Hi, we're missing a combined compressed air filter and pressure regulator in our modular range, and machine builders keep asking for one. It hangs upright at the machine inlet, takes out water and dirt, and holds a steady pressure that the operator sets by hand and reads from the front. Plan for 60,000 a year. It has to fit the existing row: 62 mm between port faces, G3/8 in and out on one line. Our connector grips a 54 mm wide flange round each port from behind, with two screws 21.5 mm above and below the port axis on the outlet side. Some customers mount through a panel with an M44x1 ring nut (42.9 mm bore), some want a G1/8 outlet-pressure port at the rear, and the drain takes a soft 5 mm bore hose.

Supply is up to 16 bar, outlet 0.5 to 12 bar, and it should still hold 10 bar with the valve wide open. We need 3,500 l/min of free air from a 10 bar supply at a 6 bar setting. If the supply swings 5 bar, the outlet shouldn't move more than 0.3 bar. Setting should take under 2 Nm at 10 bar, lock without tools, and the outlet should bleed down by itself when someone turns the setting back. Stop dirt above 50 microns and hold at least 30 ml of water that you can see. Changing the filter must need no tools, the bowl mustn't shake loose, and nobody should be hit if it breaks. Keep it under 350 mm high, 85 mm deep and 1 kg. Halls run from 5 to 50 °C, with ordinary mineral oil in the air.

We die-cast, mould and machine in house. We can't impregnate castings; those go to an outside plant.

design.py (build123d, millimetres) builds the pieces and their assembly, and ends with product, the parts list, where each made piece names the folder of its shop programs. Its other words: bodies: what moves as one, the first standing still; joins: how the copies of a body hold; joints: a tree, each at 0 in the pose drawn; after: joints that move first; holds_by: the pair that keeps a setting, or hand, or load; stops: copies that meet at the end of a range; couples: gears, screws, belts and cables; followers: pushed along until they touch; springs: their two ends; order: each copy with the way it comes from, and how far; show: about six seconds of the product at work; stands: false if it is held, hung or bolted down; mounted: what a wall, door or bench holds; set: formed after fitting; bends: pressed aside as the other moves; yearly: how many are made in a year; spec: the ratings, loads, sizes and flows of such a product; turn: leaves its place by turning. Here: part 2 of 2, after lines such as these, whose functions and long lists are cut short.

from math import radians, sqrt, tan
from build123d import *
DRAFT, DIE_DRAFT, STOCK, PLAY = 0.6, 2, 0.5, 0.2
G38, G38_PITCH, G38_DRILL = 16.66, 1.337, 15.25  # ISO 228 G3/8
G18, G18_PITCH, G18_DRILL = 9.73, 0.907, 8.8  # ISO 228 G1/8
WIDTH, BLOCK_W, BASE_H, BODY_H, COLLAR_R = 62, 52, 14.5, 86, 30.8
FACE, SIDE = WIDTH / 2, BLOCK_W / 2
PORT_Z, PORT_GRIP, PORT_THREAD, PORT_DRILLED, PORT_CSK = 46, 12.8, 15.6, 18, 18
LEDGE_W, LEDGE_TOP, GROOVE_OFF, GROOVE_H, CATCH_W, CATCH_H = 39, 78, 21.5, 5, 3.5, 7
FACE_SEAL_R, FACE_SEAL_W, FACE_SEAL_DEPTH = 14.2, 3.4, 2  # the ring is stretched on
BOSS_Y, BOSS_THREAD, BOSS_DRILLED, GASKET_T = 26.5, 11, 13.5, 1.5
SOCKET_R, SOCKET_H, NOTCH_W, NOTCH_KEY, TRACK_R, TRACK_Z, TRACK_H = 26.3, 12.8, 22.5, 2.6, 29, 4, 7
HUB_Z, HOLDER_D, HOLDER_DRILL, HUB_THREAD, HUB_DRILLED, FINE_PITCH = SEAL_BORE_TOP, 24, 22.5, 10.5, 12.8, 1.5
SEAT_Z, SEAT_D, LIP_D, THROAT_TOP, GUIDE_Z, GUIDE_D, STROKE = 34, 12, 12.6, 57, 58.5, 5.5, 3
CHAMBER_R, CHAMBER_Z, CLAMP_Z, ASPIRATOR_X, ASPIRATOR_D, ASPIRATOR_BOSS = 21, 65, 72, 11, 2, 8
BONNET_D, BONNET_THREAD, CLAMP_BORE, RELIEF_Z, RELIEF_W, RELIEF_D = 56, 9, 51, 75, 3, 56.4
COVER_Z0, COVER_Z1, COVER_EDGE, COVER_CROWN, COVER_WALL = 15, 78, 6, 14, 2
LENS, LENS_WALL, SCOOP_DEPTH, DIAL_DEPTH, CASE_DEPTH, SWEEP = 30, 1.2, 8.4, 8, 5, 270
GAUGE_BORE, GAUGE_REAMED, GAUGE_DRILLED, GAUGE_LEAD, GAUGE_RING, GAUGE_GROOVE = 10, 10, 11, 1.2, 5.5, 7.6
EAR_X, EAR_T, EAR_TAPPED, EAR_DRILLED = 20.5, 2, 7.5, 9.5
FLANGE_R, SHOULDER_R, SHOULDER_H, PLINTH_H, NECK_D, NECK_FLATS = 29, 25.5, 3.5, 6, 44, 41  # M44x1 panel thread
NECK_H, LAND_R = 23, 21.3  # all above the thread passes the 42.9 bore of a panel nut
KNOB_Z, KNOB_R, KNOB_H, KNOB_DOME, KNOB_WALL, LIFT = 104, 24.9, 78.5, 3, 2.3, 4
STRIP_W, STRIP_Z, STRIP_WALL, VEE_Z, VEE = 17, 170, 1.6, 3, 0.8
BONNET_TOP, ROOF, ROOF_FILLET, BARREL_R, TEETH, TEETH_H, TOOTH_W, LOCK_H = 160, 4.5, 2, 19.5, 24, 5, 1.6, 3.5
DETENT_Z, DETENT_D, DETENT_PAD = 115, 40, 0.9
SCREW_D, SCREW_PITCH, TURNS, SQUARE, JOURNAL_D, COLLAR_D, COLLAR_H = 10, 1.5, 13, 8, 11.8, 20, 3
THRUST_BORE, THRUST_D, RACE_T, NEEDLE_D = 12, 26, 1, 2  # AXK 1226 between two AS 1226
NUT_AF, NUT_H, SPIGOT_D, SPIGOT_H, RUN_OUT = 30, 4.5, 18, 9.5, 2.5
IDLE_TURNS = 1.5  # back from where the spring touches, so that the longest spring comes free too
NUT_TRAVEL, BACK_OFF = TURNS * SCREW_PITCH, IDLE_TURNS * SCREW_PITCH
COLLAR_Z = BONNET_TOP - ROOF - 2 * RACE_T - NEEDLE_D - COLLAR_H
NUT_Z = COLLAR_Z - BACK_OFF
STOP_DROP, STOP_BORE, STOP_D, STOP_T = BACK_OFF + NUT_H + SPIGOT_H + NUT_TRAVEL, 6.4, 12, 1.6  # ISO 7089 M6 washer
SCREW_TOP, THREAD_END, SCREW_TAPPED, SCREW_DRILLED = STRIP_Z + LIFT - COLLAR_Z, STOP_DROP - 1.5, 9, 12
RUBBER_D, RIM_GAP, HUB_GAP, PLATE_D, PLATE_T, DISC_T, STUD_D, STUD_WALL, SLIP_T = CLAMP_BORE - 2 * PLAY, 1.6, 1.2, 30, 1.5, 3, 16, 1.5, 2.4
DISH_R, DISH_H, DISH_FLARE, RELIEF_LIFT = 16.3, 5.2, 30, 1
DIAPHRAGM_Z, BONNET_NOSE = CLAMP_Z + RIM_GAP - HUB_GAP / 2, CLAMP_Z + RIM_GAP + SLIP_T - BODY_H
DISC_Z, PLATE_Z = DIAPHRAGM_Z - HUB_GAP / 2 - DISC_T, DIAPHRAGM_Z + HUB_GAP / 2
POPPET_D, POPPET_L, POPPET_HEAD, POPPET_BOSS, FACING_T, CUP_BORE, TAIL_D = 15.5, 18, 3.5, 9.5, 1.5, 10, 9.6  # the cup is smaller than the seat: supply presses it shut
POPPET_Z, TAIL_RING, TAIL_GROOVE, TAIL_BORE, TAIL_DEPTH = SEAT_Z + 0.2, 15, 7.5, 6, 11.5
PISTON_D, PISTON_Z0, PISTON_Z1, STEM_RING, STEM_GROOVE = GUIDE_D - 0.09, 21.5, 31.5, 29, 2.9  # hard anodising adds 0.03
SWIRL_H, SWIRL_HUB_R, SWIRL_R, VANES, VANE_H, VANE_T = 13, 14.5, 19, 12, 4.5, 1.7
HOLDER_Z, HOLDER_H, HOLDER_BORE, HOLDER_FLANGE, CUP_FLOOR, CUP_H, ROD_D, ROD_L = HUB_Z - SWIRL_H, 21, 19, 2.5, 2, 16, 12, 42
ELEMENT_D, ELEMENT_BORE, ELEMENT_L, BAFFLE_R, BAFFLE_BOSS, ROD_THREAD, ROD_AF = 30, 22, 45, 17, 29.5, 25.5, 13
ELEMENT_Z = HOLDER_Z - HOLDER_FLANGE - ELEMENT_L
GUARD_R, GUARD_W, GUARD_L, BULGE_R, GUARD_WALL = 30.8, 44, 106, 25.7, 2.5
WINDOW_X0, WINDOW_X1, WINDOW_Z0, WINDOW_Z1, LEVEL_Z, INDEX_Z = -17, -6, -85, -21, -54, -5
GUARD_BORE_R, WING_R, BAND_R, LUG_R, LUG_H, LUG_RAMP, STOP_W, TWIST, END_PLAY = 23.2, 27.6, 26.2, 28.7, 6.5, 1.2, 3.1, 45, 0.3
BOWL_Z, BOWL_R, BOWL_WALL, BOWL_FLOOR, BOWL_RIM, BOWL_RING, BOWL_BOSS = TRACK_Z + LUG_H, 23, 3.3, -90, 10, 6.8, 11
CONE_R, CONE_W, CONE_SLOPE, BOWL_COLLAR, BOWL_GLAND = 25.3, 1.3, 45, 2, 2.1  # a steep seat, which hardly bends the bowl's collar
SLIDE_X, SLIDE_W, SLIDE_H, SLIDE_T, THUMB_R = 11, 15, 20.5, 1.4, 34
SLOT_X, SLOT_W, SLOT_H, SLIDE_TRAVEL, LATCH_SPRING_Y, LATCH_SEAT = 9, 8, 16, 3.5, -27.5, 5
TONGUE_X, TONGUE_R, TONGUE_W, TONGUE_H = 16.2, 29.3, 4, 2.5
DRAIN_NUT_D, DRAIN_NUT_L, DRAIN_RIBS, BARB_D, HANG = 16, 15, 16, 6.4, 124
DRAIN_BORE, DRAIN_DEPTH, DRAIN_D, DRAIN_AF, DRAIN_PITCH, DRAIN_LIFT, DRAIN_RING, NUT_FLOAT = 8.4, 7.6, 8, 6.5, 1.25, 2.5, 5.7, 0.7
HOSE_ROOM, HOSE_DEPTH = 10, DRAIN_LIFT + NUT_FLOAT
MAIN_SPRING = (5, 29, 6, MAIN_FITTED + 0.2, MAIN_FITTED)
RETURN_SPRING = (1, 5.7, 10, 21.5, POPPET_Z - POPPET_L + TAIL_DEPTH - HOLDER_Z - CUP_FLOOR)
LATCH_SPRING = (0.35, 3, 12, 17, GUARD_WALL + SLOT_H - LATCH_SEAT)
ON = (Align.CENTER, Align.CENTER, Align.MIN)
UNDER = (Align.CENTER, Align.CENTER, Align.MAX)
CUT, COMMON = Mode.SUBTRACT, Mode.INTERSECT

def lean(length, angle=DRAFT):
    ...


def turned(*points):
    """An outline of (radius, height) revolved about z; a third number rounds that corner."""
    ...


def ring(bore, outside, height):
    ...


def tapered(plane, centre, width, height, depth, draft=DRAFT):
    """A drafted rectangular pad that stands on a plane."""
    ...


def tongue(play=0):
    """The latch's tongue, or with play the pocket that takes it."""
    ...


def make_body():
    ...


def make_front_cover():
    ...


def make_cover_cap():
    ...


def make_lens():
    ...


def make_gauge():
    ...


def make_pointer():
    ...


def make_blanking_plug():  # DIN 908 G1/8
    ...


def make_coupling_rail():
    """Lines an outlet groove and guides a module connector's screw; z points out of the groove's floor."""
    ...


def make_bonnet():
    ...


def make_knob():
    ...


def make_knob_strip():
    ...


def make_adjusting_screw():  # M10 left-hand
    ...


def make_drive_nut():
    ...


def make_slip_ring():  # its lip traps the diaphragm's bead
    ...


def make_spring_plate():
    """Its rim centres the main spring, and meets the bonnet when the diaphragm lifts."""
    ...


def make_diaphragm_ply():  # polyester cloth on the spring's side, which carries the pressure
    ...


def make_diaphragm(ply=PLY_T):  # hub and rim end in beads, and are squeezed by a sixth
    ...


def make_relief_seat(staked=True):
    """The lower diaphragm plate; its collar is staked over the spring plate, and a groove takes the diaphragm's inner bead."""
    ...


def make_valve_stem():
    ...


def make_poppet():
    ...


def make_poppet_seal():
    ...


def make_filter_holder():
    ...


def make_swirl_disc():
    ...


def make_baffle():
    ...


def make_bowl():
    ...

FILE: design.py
def guard_bore():
    depth = BOWL_Z + GUARD_L - GUARD_WALL
    return turned((0, BOWL_Z - depth), (GUARD_BORE_R - lean(depth, 0.5), BOWL_Z - depth), (GUARD_BORE_R, BOWL_Z - 3),
                  (CONE_R - CONE_W, BOWL_Z - lean(CONE_W, CONE_SLOPE)), (CONE_R, BOWL_Z), (0, BOWL_Z))


def guard_wings():
    """The hollows before and behind the bowl, open below to vent the guard."""
    hollow, bottom = GUARD_L - GUARD_WALL, Plane.XY.offset(-GUARD_L)
    with BuildPart() as wings:
        with Locations(bottom):
            Cone(WING_R + lean(hollow, 0.5), WING_R, hollow, align=ON)
        add(tapered(bottom, (0, GUARD_R), GUARD_W - 4, 2 * GUARD_R - 24, hollow, 0.5), mode=COMMON)
        mirror(about=Plane.XZ)
        with BuildSketch(bottom):
            RegularPolygon(22.2, 12)
        extrude(amount=hollow, mode=CUT)
    return wings.part


def make_guard():
    front, flat, bottom = Plane.ZX.offset(-GUARD_R - 1), GUARD_W / 2, Plane.XY.offset(-GUARD_L)
    with BuildPart() as marks:  # highest water level, and the index of the locked slide
        for x0, x1, z in ((WINDOW_X1, WINDOW_X1 + 8, LEVEL_Z), (SLIDE_X - SLIDE_W / 2 - 7, SLIDE_X - SLIDE_W / 2 - 0.5, INDEX_Z)):
            bead = turned((GUARD_R - 0.5, z - 0.9), (GUARD_R + 0.4, z - 0.3), (GUARD_R + 0.4, z + 0.3), (GUARD_R - 0.5, z + 0.9))
            add(bead & tapered(front, (z, (x0 + x1) / 2), 4, x1 - x0, 5))
    with BuildPart() as gaps:  # between the lugs, whose ends have ramps and round roots
        with BuildSketch(Plane.XZ, Plane.YZ):
            gap = NOTCH_W / 2 - PLAY
            Polygon((0, 0), (gap + LUG_RAMP + TRACK_Z, 0), (gap, TRACK_Z + LUG_RAMP), (gap, BOWL_Z), (0, BOWL_Z), align=None)
            mirror(about=Plane.YZ)
        extrude(amount=FACE, both=True)
        Cylinder(BAND_R, BOWL_Z, rotation=(0, 0, 45), align=ON, mode=CUT)
        fillet(gaps.faces().filter_by(GeomType.CYLINDER).edges().filter_by(GeomType.CIRCLE, reverse=True), 1.5)
    with BuildPart() as lugs:  # four, on a band along which their round root runs all the way round
        add(turned((GUARD_BORE_R, 0), (BULGE_R, 0), (BULGE_R, TRACK_Z, 0.8), (LUG_R, TRACK_Z), (LUG_R, BOWL_Z), (GUARD_BORE_R, BOWL_Z)))
        add(gaps.part, mode=CUT)
    with BuildPart() as guard:
        with BuildSketch(bottom):
            Polygon((flat + 0.2, 0), (flat - 0.2, FACE), (0.2 - flat, FACE), (-flat - 0.2, 0), (0.2 - flat, -FACE), (flat - 0.2, -FACE), align=None)
            Circle(GUARD_R, mode=COMMON)
        extrude(amount=GUARD_L - END_PLAY)
        with Locations(bottom):
            Cylinder(BULGE_R, GUARD_L + BOWL_Z, align=ON)
        add(lugs.part)
        # The stop rib widens one lug, so that the guard enters only the way round in which it latches
        with BuildSketch(Plane.XY.offset(-END_PLAY)):
            Circle(LUG_R)
            with Locations(((STOP_W - NOTCH_W) / 2 + 0.1, LUG_R)):
                Rectangle(STOP_W, LUG_R, mode=COMMON)
        extrude(amount=BOWL_Z + END_PLAY)
        add(marks.part)
        add([guard_bore(), guard_wings()], mode=CUT)
        with Locations(bottom):
            Cylinder(DRAIN_NUT_D / 2 + PLAY, GUARD_WALL, align=ON, mode=CUT)
        add(tapered(front, ((WINDOW_Z0 + WINDOW_Z1) / 2, (WINDOW_X0 + WINDOW_X1) / 2), WINDOW_Z1 - WINDOW_Z0, WINDOW_X1 - WINDOW_X0, 12, 1), mode=CUT)
        for x in (WINDOW_X0, WINDOW_X1):  # the level mark runs on across both jambs
            add(tapered(front, (LEVEL_Z, x), 0.8, 1, 12, -1) & Pos(0, 0, LEVEL_Z - 1) * ring(2 * WING_R + 2, 2 * GUARD_R - PLAY, 2))
        # The slide's track, and the recess into which its tongue sinks
        with Locations((SLOT_X, -WING_R, -GUARD_WALL)):
            Box(SLOT_W, 10, SLOT_H, align=UNDER, mode=CUT)
        with BuildSketch():
            with Locations((TONGUE_X, -GUARD_R)):
                Rectangle(TONGUE_W + 2 * PLAY, GUARD_R)
            Circle(TONGUE_R - PLAY, mode=CUT)
        extrude(amount=-GUARD_WALL - SLIDE_TRAVEL - 0.5, mode=CUT)
        # Slit in the outlet side
        with Locations((flat, -19, -6)):
            Box(8, 1.4, 6.5, mode=CUT)
    return guard.part


def make_release_slide():
    """Its origin is on the guard's axis, about which it is curved."""
    inner, outer, leg_h = GUARD_R + 0.1, GUARD_R + PLAY + SLIDE_T, SLOT_H - SLIDE_TRAVEL

    def front(radius, x):
        return x, -sqrt(radius**2 - x**2)

    with BuildPart() as arrow:  # sunk in its face: down to release
        with BuildSketch(Plane.XZ), Locations((SLIDE_X, 5.5 - SLIDE_H)):
            Polygon((0, 0), (2, 2), (0.4, 2), (0.4, 4.5), (-0.4, 4.5), (-0.4, 2), (-2, 2), align=None)
        extrude(amount=THUMB_R)
        Cylinder(outer - 0.2, 2 * SLIDE_H, mode=CUT)
    with BuildPart() as slide:
        add(turned((inner + 0.2, -SLIDE_H), (THUMB_R, -SLIDE_H), (THUMB_R - 0.1, 2.2 - SLIDE_H, 1), (outer, 4.5 - SLIDE_H), (outer - 0.15, INDEX_Z - 0.6),
                   (outer + 0.05, INDEX_Z), (outer - 0.15, INDEX_Z + 0.6), (outer - 0.2, -2 * END_PLAY), (inner, -2 * END_PLAY)))
        add(tapered(Plane.XY.offset(-SLIDE_H), (SLIDE_X, -GUARD_R), SLIDE_W, GUARD_R, SLIDE_H), mode=COMMON)
        add(arrow.part, mode=CUT)
        add(tongue())
        # Barbed legs that run in the track, and the spring's seat and pin
        with BuildSketch(Plane.XY.offset(-GUARD_WALL)):
            for way in (1, -1):
                x, barb = SLOT_X + way * (SLOT_W / 2 - 0.1), WING_R - 0.1
                Polygon(*[front(inner + 0.5, x - way * 1.2), front(inner + 0.5, x), front(barb, x), front(barb, x + way * 0.7), front(barb - 0.6, x + way * 0.7),
                          front(barb - 2, x - way * 0.2), front(barb - 2, x - way * 1.1)][::way], align=None)
        extrude(amount=-leg_h, taper=0.5)
        with Locations((SLOT_X, LATCH_SPRING_Y - 0.5, -GUARD_WALL)):
            Box(3.2, 4.2, LATCH_SEAT - GUARD_WALL, align=UNDER)
        with Locations((SLOT_X, LATCH_SPRING_Y, -LATCH_SEAT)):
            Cone(0.8, 1, 7, align=UNDER)
    return slide.part


def drain_bore():
    return turned((0, -HANG - BOWL_FLOOR), (1.85, -HANG - BOWL_FLOOR), (1.5, -1), (0, -1))


def make_drain_stem():
    """Its origin is on the bowl's floor."""
    land, r, clip, end = DRAIN_BORE / 2 - 0.15, DRAIN_D / 2, -BOWL_BOSS - DRAIN_LIFT, -HANG - BOWL_FLOOR
    with BuildPart() as stem:
        add(turned((0, 3.8), (6.5, 3.4), (6.5, 1.6), (3.5, 1.6), (3.5, -0.2), (land, -0.4), (land, -1), (3, -1.2), (3, -3.8), (land, -3.9),
                   (land, 1 - DRAIN_RING), (3, 0.95 - DRAIN_RING), (3, -0.95 - DRAIN_RING), (land, -1 - DRAIN_RING), (land, -DRAIN_DEPTH), (r, -DRAIN_DEPTH),
                   (r, clip), (3, clip), (3, clip - 0.75), (r, clip - 0.75), (r, end + 9), (2.7, end + 8), (2.7, end + 4), (BARB_D / 2, end + 3.8), (2.6, end), (0, end)))
        with Locations((0, 0, -DRAIN_DEPTH)), GridLocations(DRAIN_AF + 2, 0, 2, 1):
            Box(2, DRAIN_BORE, -end, align=UNDER, mode=CUT)
        add(drain_bore(), mode=CUT)
        with Locations((0, 0, -2.5)):
            Cylinder(1.1, DRAIN_BORE, rotation=(0, 90, 0), mode=CUT)
    return stem.part


def make_drain_nut():
    r, flange = DRAIN_NUT_D / 2, GUARD_L - GUARD_WALL + BOWL_FLOOR - BOWL_BOSS - NUT_FLOAT
    with BuildPart() as nut:
        add(turned((DRAIN_D / 2, -DRAIN_NUT_L), (r - 1.2, -DRAIN_NUT_L), (r - 0.2, 1 - DRAIN_NUT_L), (r, -flange), (r + 1.5, -flange), (r + 1.5, 0), (6.4, 0),
                   (6.3, -4), (DRAIN_D / 2, -4)))
        with Locations((0, 0, -DRAIN_NUT_L)):  # a hose rises into this recess with the barb
            Cone(HOSE_ROOM / 2 + 0.1, HOSE_ROOM / 2, HOSE_DEPTH, align=ON, mode=CUT)
        with Locations((0, 0, -DRAIN_NUT_L)), PolarLocations(r, DRAIN_RIBS):
            Cone(0.95, 0.7, DRAIN_NUT_L - 6, align=ON, mode=CUT)
    return nut.part


def make_spring(wire, outside, coils, free, fitted):
    return ring(outside - 2 * wire, outside, fitted)


def make_o_ring(bore, cord):
    with BuildPart() as part:
        Torus((bore + cord) / 2, cord / 2)
    return part.part


def make_e_clip(groove, outside, thickness):  # DIN 6799
    with BuildPart() as clip:
        add(ring(groove, outside, thickness))
        with Locations((outside / 2, 0)):
            Box(outside, 0.85 * groove, 3 * thickness, mode=CUT)
    return clip.part


def make_pan_screw(d, length, head, height):  # ISO 7045
    return turned((0, -length), (d / 2, -length), (d / 2, 0), (head / 2, 0), (head / 2, 0.45 * height), (0.3 * head, height), (0, height))


def at(z, x=0, y=0):
    """A point of the product, by its height over the body's underside."""
    return [x, y, HANG + z]


O_RINGS = {"Bowl seal": (43.5, 2.5), "Outlet seal": (28, 2.5), "Gauge seal": (7.5, 1.5), "Stem seal": (2.8, 1.5), "Balance seal": (7.5, 1.5),
           "Detent ring": (DETENT_D, 2), "Drain seat seal": (7, 2), "Drain stem seal": (6, 1.5)}

if __name__ == "__main__":
    seals = {name: make_o_ring(*size) for name, size in O_RINGS.items()}
    rail = make_coupling_rail()
    assembly = Compound(children=[
        Location(at(0)) * make_body(),  # Body-1
        Location(at(PORT_Z, y=-FACE)) * make_front_cover(),  # Front cover-1
        Location(at(COVER_Z1, y=-FACE)) * make_cover_cap(),  # Cover cap-1
        Location(at(PORT_Z, y=-FACE)) * make_lens(),  # Lens-1
        Location(at(PORT_Z, y=-FACE), (90, 0, 0)) * make_gauge(),  # Gauge-1
        Location(at(PORT_Z, y=-FACE - DIAL_DEPTH), (90, 0, 225)) * make_pointer(),  # Pointer-1
        Location(at(PORT_Z, y=GAUGE_RING - BOSS_Y), (90, 0, 0)) * seals["Gauge seal"],  # Gauge seal-1
        *[Location(at(PORT_Z, x, -FACE - EAR_T), (90, 0, 0)) * make_pan_screw(3, 8, 5.6, 2.4) for x in (-EAR_X, EAR_X)],  # Gauge screw
        Location(at(PORT_Z, y=BOSS_Y + GASKET_T), (-90, 0, 0)) * make_blanking_plug(),  # Blanking plug-1
        Location(at(PORT_Z, y=BOSS_Y), (-90, 0, 0)) * ring(10, 14, GASKET_T),  # Plug seal-1
        *[Location(at(PORT_Z + way * GROOVE_OFF, SIDE), (0, 90, -way * 90)) * rail for way in (-1, 1)],  # Coupling rail
        Location(at(PORT_Z, FACE - FACE_SEAL_DEPTH + 1.25), (0, 90, 0)) * seals["Outlet seal"],  # Outlet seal-1
        Location(at(BODY_H)) * make_bonnet(),  # Bonnet-1
        Location(at(DETENT_Z)) * seals["Detent ring"],  # Detent ring-1
        Location(at(KNOB_Z)) * make_knob(),  # Knob-1
        Location(at(STRIP_Z)) * make_knob_strip(),  # Knob strip-1
        Location(at(STRIP_Z + LIFT)) * ring(4.3, 12, 1),  # Knob washer-1
        Location(at(STRIP_Z + LIFT + 1)) * ring(4.3, 9, 0.5),  # Spring washer-1
        Location(at(STRIP_Z + LIFT + 1.5)) * make_pan_screw(4, 8, 8, 3.1),  # Knob screw-1
        Location(at(COLLAR_Z)) * make_adjusting_screw(),  # Adjusting screw-1
        *[Location(at(COLLAR_Z + COLLAR_H + z)) * ring(THRUST_BORE, THRUST_D, RACE_T) for z in (0, RACE_T + NEEDLE_D)],  # Thrust washer
        Location(at(COLLAR_Z + COLLAR_H + RACE_T)) * ring(THRUST_BORE, THRUST_D, NEEDLE_D),  # Thrust bearing-1
        Location(at(NUT_Z), (0, 0, 30)) * make_drive_nut(),  # Drive nut-1
        Location(at(COLLAR_Z - STOP_DROP - STOP_T)) * ring(STOP_BORE, STOP_D, STOP_T),  # Stop washer-1
        Location(at(PLATE_Z + PLATE_T)) * make_spring(*MAIN_SPRING),  # Main spring-1
        Location(at(PLATE_Z)) * make_spring_plate(),  # Spring plate-1
        Location(at(DIAPHRAGM_Z)) * make_diaphragm(),  # Diaphragm-1
        Location(at(DIAPHRAGM_Z)) * make_diaphragm_ply(),  # Diaphragm ply-1
        Location(at(DISC_Z)) * make_relief_seat(),  # Relief seat-1
        Location(at(CLAMP_Z + RIM_GAP)) * make_slip_ring(),  # Slip ring-1
        Location(at(POPPET_Z)) * make_valve_stem(),  # Valve stem-1
        Location(at(POPPET_Z + STEM_RING)) * seals["Stem seal"],  # Stem seal-1
        Location(at(POPPET_Z)) * make_poppet(),  # Poppet-1
        Location(at(POPPET_Z)) * make_poppet_seal(),  # Poppet seal-1
        Location(at(POPPET_Z - TAIL_RING)) * seals["Balance seal"],  # Balance seal-1
        Location(at(HOLDER_Z + CUP_FLOOR)) * make_spring(*RETURN_SPRING),  # Return spring-1
        Location(at(HOLDER_Z)) * make_filter_holder(),  # Filter holder-1
        Location(at(HOLDER_Z)) * make_swirl_disc(),  # Swirl disc-1
        Location(at(ELEMENT_Z)) * ring(ELEMENT_BORE, ELEMENT_D, ELEMENT_L),  # Filter element-1
        Location(at(ELEMENT_Z)) * make_baffle(),  # Baffle-1
        Location(at(BOWL_Z)) * make_bowl(),  # Bowl-1
        Location(at(BOWL_Z + BOWL_RING)) * seals["Bowl seal"],  # Bowl seal-1
        Location(at(0)) * make_guard(),  # Guard-1
        Location(at(0)) * make_release_slide(),  # Release slide-1
        Location(at(-GUARD_WALL - SLOT_H, SLOT_X, LATCH_SPRING_Y)) * make_spring(*LATCH_SPRING),  # Slide spring-1
        Location(at(BOWL_FLOOR)) * make_drain_stem(),  # Drain stem-1
        Location(at(BOWL_FLOOR + 0.8)) * seals["Drain seat seal"],  # Drain seat seal-1
        Location(at(BOWL_FLOOR - DRAIN_RING)) * seals["Drain stem seal"],  # Drain stem seal-1
        Location(at(BOWL_FLOOR - BOWL_BOSS - DRAIN_LIFT - 0.7)) * make_e_clip(6, 12, 0.7),  # Drain clip-1
        Location(at(BOWL_FLOOR - BOWL_BOSS)) * make_drain_nut(),  # Drain nut-1
    ])


def thread(male, d, pitch, start, end, **hand):
    return {"male": male, "d": d, "pitch": pitch, "from": [0, 0, start], "to": [0, 0, end], **hand}


def made(name, material, finish, *threads, **more):
    return {name: {"folder": name.lower().replace(" ", "_"), "material": material, "finish": finish, **({"threads": list(threads)} if threads else {}), **more}}


def put(copy, way=None, travel=0):
    return {"put": [copy], **({"from": way, "travel": travel} if way else {})}


UP, DOWN, FRONT, REAR, LEFT, RIGHT = [0, 0, 1], [0, 0, -1], [0, -1, 0], [0, 1, 0], [-1, 0, 0], [1, 0, 0]
POM, GREY, BLACK, BLUE, WHITE = "acetal (POM)", "#d9dadb plastic", "#262423 plastic", "#2f9fee plastic", "white plastic"
GAUGE = "square flush pressure gauge 0-16 bar, plug-in stem 10 mm"

product = {
    "name": "Compressed air filter regulator",
    "yearly": 60000,
    "pieces": {
        **made("Body", "aluminium A380", "#cfcdd0 paint", thread(False, BONNET_D, FINE_PITCH, BODY_H, RELIEF_Z + RELIEF_W),
               thread(False, HOLDER_D, FINE_PITCH, HUB_Z, HUB_Z + HUB_THREAD),
               *[{"male": False, "d": G38, "pitch": G38_PITCH, "from": [s * FACE, 0, PORT_Z], "to": [s * (FACE - PORT_THREAD), 0, PORT_Z]} for s in (1, -1)],
               {"male": False, "d": G18, "pitch": G18_PITCH, "from": [0, BOSS_Y, PORT_Z], "to": [0, BOSS_Y - BOSS_THREAD, PORT_Z]}),
        **made("Front cover", "PA6", GREY),
        **made("Cover cap", "PA6", GREY),
        **made("Lens", "PC", "clear"),
        **made("Coupling rail", "PA6", BLACK),
        **made("Bonnet", "PA6-GF30", BLACK, thread(True, BONNET_D, FINE_PITCH, 0, -BONNET_THREAD), thread(True, NECK_D, 1, PLINTH_H + 0.5, NECK_H)),
        **made("Knob", POM, BLACK),
        **made("Knob strip", POM, BLUE),
        **made("Adjusting screw", "cold-heading steel C10C", "zinc steel", thread(True, SCREW_D, SCREW_PITCH, -RUN_OUT, -THREAD_END, left=True),
               thread(False, 4, 0.7, SCREW_TOP, SCREW_TOP - SCREW_TAPPED), set=True),
        **made("Drive nut", "brass C360", "brass", thread(False, SCREW_D, SCREW_PITCH, -RUN_OUT - 0.5, -NUT_H - SPIGOT_H, left=True)),
        **made("Main spring", "spring steel", "blackened steel"),
        **made("Spring plate", "steel DC01", "zinc steel"),
        **made("Diaphragm", "rubber NBR", "black rubber"),
        **made("Diaphragm ply", "fabric", "white fabric"),
        **made("Relief seat", POM, WHITE, set=True),
        **made("Slip ring", POM, WHITE),
        **made("Valve stem", "aluminium 6061-T6", "anodised aluminium"),
        **made("Poppet", "aluminium 6061-T6", "aluminium"),
        **made("Poppet seal", "rubber NBR", "black rubber"),
        **made("Return spring", "stainless steel 304", "stainless steel"),
        **made("Filter holder", POM, WHITE, thread(True, HOLDER_D, FINE_PITCH, SWIRL_H, HOLDER_H), thread(True, ROD_D, FINE_PITCH, ROD_THREAD - ROD_L, -ROD_L)),
        **made("Swirl disc", POM, WHITE),
        **made("Baffle", POM, BLACK, thread(False, ROD_D, FINE_PITCH, BAFFLE_BOSS, BAFFLE_BOSS - ROD_THREAD - 1)),
        **made("Bowl", "PC", "clear"),
        **made("Guard", "PA6-GF30", GREY),
        **made("Release slide", POM, BLUE),
        **made("Slide spring", "stainless steel 304", "stainless steel"),
        **made("Drain stem", POM, BLACK, thread(True, DRAIN_D, DRAIN_PITCH, -BOWL_BOSS - DRAIN_LIFT - 0.75, 9 - HANG - BOWL_FLOOR)),
        **made("Drain nut", POM, BLUE, thread(False, DRAIN_D, DRAIN_PITCH, -4, HOSE_DEPTH - DRAIN_NUT_L)),
        "Gauge": {"bought": GAUGE, "finish": WHITE, "material": "brass", "grams": 22},
        "Pointer": {"bought": GAUGE, "finish": BLUE, "material": "aluminium", "grams": 0.1},
        "Gauge screw": {"bought": "ISO7045 M3x8"},
        "Blanking plug": {"bought": "hexagon socket screw plug DIN 908 G1/8", "finish": "zinc steel", "material": "steel", "grams": 7,
                          "threads": [thread(True, G18, G18_PITCH, 0, -8)]},
        "Plug seal": {"bought": "flat sealing ring for G1/8, 10 x 14 x 1.5", "finish": WHITE, "material": "PA6", "grams": 0.1},
        "Thrust bearing": {"bought": "needle roller thrust cage AXK 1226", "finish": "steel", "material": "bearing steel 100Cr6", "grams": 3},
        "Thrust washer": {"bought": "hardened thrust washer AS 1226", "finish": "steel", "material": "spring steel", "grams": 3},
        "Filter element": {"bought": "porous sintered PE filter element 40 um, 30 x 22 x 45", "finish": WHITE, "material": "HDPE", "grams": 8},
        "Knob washer": {"bought": "large washer ISO 7093 M4", "finish": "zinc steel", "material": "steel", "grams": 0.8},
        "Spring washer": {"bought": "DIN137 M4"},
        "Knob screw": {"bought": "ISO7045 M4x8"},
        "Stop washer": {"bought": "ISO7089 M6"},
        "Drain clip": {"bought": "DIN6799 6"},
        **{name: {"bought": f"ORING {bore}x{cord}", "material": "rubber NBR"} for name, (bore, cord) in O_RINGS.items()},
    },
    "bodies": {
        "frame": ["Body-1"],
        "screw": ["Adjusting screw-1", "Thrust washer-1", "Stop washer-1", "Knob washer-1", "Spring washer-1", "Knob screw-1"],
        "knob": ["Knob-1", "Knob strip-1"],
        "nut": ["Drive nut-1"],
        "diaphragm": ["Relief seat-1", "Spring plate-1"],
        "valve": ["Valve stem-1", "Poppet-1", "Poppet seal-1", "Stem seal-1", "Balance seal-1"],
        "pointer": ["Pointer-1"],
        "bowl": ["Guard-1", "Bowl-1", "Bowl seal-1", "Slide spring-1"],
        "latch": ["Release slide-1"],
        "drain nut": ["Drain nut-1"],
        "drain stem": ["Drain stem-1", "Drain seat seal-1", "Drain stem seal-1", "Drain clip-1"],
    },
    "joins": [
        ["Front cover-1", "Body-1", "snap"], ["Cover cap-1", "Front cover-1", "press"], ["Coupling rail-1", "Body-1", "snap"], ["Coupling rail-2", "Body-1", "snap"],
        ["Knob strip-1", "Knob-1", "snap"], ["Relief seat-1", "Spring plate-1", "stake"], ["Valve stem-1", "Poppet-1", "press"],
        ["Poppet seal-1", "Poppet-1", "overmould"], ["Diaphragm-1", "Diaphragm ply-1", "overmould"], ["Bowl-1", "Guard-1", "snap"],
        ["Adjusting screw-1", "Stop washer-1", "stake"],
        ["Release slide-1", "Guard-1", "snap"],  # snapped into the track along which it slides
    ],
    "joints": [
        {"name": "set", "type": "hinge", "on": "frame", "moves": "screw", "at": at(BONNET_TOP - ROOF / 2), "axis": DOWN, "range": [-360 * IDLE_TURNS, 360 * TURNS],
         "after": {"lift": LIFT}, "holds_by": ["Knob-1", "Bonnet-1"]},
        {"name": "lift", "type": "slide", "on": "screw", "moves": "knob", "at": at(STRIP_Z), "axis": UP, "range": [0, LIFT], "holds_by": ["Detent ring-1", "Knob-1"]},
        {"name": "nut", "type": "slide", "on": "frame", "moves": "nut", "at": at(NUT_Z), "axis": DOWN, "range": [-BACK_OFF, NUT_TRAVEL]},
        {"name": "diaphragm", "type": "slide", "on": "frame", "moves": "diaphragm", "at": at(DIAPHRAGM_Z), "axis": DOWN, "range": [-RELIEF_LIFT, STROKE],
         "after": {"set": 1080}, "holds_by": "load"},  # with the spring loaded and the knob locked
        {"name": "valve", "type": "slide", "on": "frame", "moves": "valve", "at": at(SEAT_Z), "axis": DOWN, "range": [0, STROKE]},
        {"name": "pointer", "type": "hinge", "on": "frame", "moves": "pointer", "at": at(PORT_Z, y=-FACE - DIAL_DEPTH), "axis": REAR, "range": [0, SWEEP], "holds_by": "load"},
        {"name": "bayonet", "type": "hinge", "on": "frame", "moves": "bowl", "at": at(TRACK_Z), "axis": DOWN, "range": [0, TWIST], "after": {"latch": SLIDE_TRAVEL},
         "holds_by": ["Release slide-1", "Body-1"]},
        {"name": "latch", "type": "slide", "on": "bowl", "moves": "latch", "at": at(-LATCH_SEAT, SLOT_X, LATCH_SPRING_Y), "axis": DOWN, "range": [0, SLIDE_TRAVEL]},
        # Without the idle half turn that takes up the nut's float
        {"name": "drain", "type": "hinge", "on": "bowl", "moves": "drain nut", "at": at(-GUARD_L), "axis": DOWN, "range": [0, 360 * DRAIN_LIFT / DRAIN_PITCH]},
        {"name": "drain stem", "type": "slide", "on": "bowl", "moves": "drain stem", "at": at(BOWL_FLOOR), "axis": UP, "range": [0, DRAIN_LIFT]},
    ],
    "stops": [
        {"joint": "lift", "at": 0, "between": ["Knob-1", "Bonnet-1"]}, {"joint": "lift", "at": LIFT, "between": ["Knob-1", "Knob washer-1"]},
        {"joint": "nut", "at": -BACK_OFF, "between": ["Drive nut-1", "Adjusting screw-1"]}, {"joint": "nut", "at": NUT_TRAVEL, "between": ["Drive nut-1", "Stop washer-1"]},
        {"joint": "diaphragm", "at": -RELIEF_LIFT, "between": ["Spring plate-1", "Bonnet-1"]},
        {"joint": "diaphragm", "at": STROKE, "between": ["Relief seat-1", "Body-1"]}, {"joint": "valve", "at": 0, "between": ["Poppet seal-1", "Body-1"]},
        {"joint": "bayonet", "at": 0, "between": ["Guard-1", "Body-1"]}, {"joint": "bayonet", "at": TWIST, "between": ["Guard-1", "Body-1"]},
        {"joint": "latch", "at": 0, "between": ["Release slide-1", "Guard-1"]}, {"joint": "latch", "at": SLIDE_TRAVEL, "between": ["Release slide-1", "Guard-1"]},
        {"joint": "drain stem", "at": 0, "between": ["Drain stem-1", "Bowl-1"]}, {"joint": "drain stem", "at": DRAIN_LIFT, "between": ["Drain clip-1", "Bowl-1"]},
    ],
    "couples": [
        {"follows": "nut", "drive": "set", "ratio": SCREW_PITCH / 360, "between": ["Drive nut-1", "Adjusting screw-1"], "left": True},
        {"follows": "drain stem", "drive": "drain", "ratio": DRAIN_PITCH / 360, "between": ["Drain stem-1", "Drain nut-1"]},
    ],
    "followers": [{"joint": "valve", "between": ["Valve stem-1", "Relief seat-1"], "toward": -1}],
    "bends": [[web, plate] for web in ("Diaphragm-1", "Diaphragm ply-1") for plate in ("Spring plate-1", "Relief seat-1")],
    "springs": [
        {"copy": "Main spring-1", "from": ["diaphragm", at(PLATE_Z + PLATE_T)], "to": ["nut", at(NUT_Z - NUT_H)]},
        {"copy": "Return spring-1", "from": ["frame", at(HOLDER_Z + CUP_FLOOR)], "to": ["valve", at(POPPET_Z - POPPET_L + TAIL_DEPTH)]},
        {"copy": "Slide spring-1", "from": ["bowl", at(-GUARD_WALL - SLOT_H, SLOT_X, LATCH_SPRING_Y)], "to": ["latch", at(-LATCH_SEAT, SLOT_X, LATCH_SPRING_Y)]},
    ],
    "order": [
        put("Body-1"),
        {"group": "valve", "steps": [put("Poppet-1"), put("Poppet seal-1", UP, 10), put("Valve stem-1", UP, 15), put("Stem seal-1", UP, 15), put("Balance seal-1", DOWN, 10)]},
        put("@valve", DOWN, 80), put("Return spring-1", DOWN, 40),
        {"group": "holder", "steps": [put("Filter holder-1"), put("Swirl disc-1", UP, 25)]},
        put("@holder", DOWN, 40), put("Filter element-1", DOWN, 50), put("Baffle-1", DOWN, 30),
        {"group": "web", "steps": [put("Diaphragm ply-1"), put("Diaphragm-1", DOWN, 10)]},
        {"group": "diaphragm", "steps": [put("Spring plate-1"), put("@web", DOWN, 10), put("Relief seat-1", DOWN, 15)]},
        put("@diaphragm", UP, 30), put("Slip ring-1", UP, 25), put("Main spring-1", UP, 25),
        {"group": "spindle", "steps": [put("Adjusting screw-1"), put("Drive nut-1", DOWN, 40), put("Stop washer-1", DOWN, 15),
                                       put("Thrust washer-1", UP, 25), put("Thrust bearing-1", UP, 25), put("Thrust washer-2", UP, 25)]},
        put("@spindle", UP, 40), put("Bonnet-1", UP, 110), put("Detent ring-1", UP, 70),
        put("Knob-1", UP, 80), put("Knob washer-1", UP, 20), put("Spring washer-1", UP, 20), put("Knob screw-1", UP, 25), put("Knob strip-1", UP, 20),
        put("Coupling rail-1", RIGHT, 15), put("Coupling rail-2", RIGHT, 15), put("Outlet seal-1", RIGHT, 10),
        {"group": "gauge", "steps": [{"put": ["Gauge-1", "Pointer-1"]}, put("Gauge seal-1", REAR, 10)]},
        put("@gauge", FRONT, 20), {"put": ["Gauge screw-1", "Gauge screw-2"], "from": FRONT, "travel": 20}, put("Lens-1", FRONT, 15),
        {"group": "cover", "steps": [put("Front cover-1"), put("Cover cap-1", UP, 10)]},
        put("@cover", FRONT, 25), put("Plug seal-1", REAR, 10), put("Blanking plug-1", REAR, 20),
        {"group": "drain", "steps": [put("Drain stem-1"), put("Drain seat seal-1", DOWN, 50), put("Drain stem seal-1", DOWN, 45)]},
        {"group": "cup", "steps": [put("Bowl-1"), put("@drain", UP, 160), put("Drain clip-1", LEFT, 20), put("Drain nut-1", DOWN, 35), put("Bowl seal-1", UP, 10)]},
        {"group": "bowl", "steps": [put("Guard-1"), put("@cup", UP, 145)]},
        {**put("@bowl", DOWN, 80), "turn": {"at": at(0), "axis": DOWN, "angle": TWIST}},
        {"group": "slide", "steps": [put("Release slide-1"), put("Slide spring-1", DOWN, 20)]},
        {"put": ["@slide"], "path": [[0, 0, -SLIDE_TRAVEL], [0, -15, 0]]},
    ],
    "show": [
        {"move": {"lift": LIFT}, "seconds": 0.5},
        {"move": {"set": 1080, "diaphragm": STROKE, "pointer": 15}, "seconds": 1},
        {"move": {"set": 2160, "diaphragm": 0, "pointer": 105}, "seconds": 2},
        {"move": {"lift": 0}, "seconds": 0.5},
        {"move": {"drain": 720}, "seconds": 1},
        {"move": {"drain": 0}, "seconds": 1},
    ],
    "stands": False,
    "mounted": ["Body-1"],
    "spec": {
        "size": [WIDTH, WIDTH + COVER_CROWN, HANG + KNOB_Z + KNOB_H + KNOB_DOME],
        "grams": 875,
        "mates": [["Body-1", "G3/8 port", at(PORT_Z, -FACE), LEFT], ["Body-1", "G3/8 port", at(PORT_Z, FACE), RIGHT],
                  ["Body-1", "G1/8 port", at(PORT_Z, y=BOSS_Y), REAR], ["Bonnet-1", "M44x1"]],
        "work": [{"drive": "set", "by": "hand", "out": "nut", "travel": NUT_TRAVEL, "newtons": 1510}],
        "loads": [{"in": "Bowl-1", "bar": 20}, {"in": "Body-1", "bar": 20}],
        "flows": [
            {"of": "air", "bar": 20, "in": at(PORT_Z, 3 - FACE), "out": at(PORT_Z, FACE - 3), "open": {"diaphragm": STROKE}, "shut": {"diaphragm": 0}, "bore": 8},
            {"of": "air", "bar": 12, "in": at(PORT_Z, FACE - 3), "out": at(KNOB_Z), "open": {"diaphragm": -RELIEF_LIFT}, "shut": {"diaphragm": 0}, "bore": 1.5},
            {"of": "water", "bar": 20, "in": at(BOWL_FLOOR + 10), "out": at(2 - HANG), "open": {"drain": 720}, "shut": {"drain": 0}, "bore": 2},
        ],
    },
}
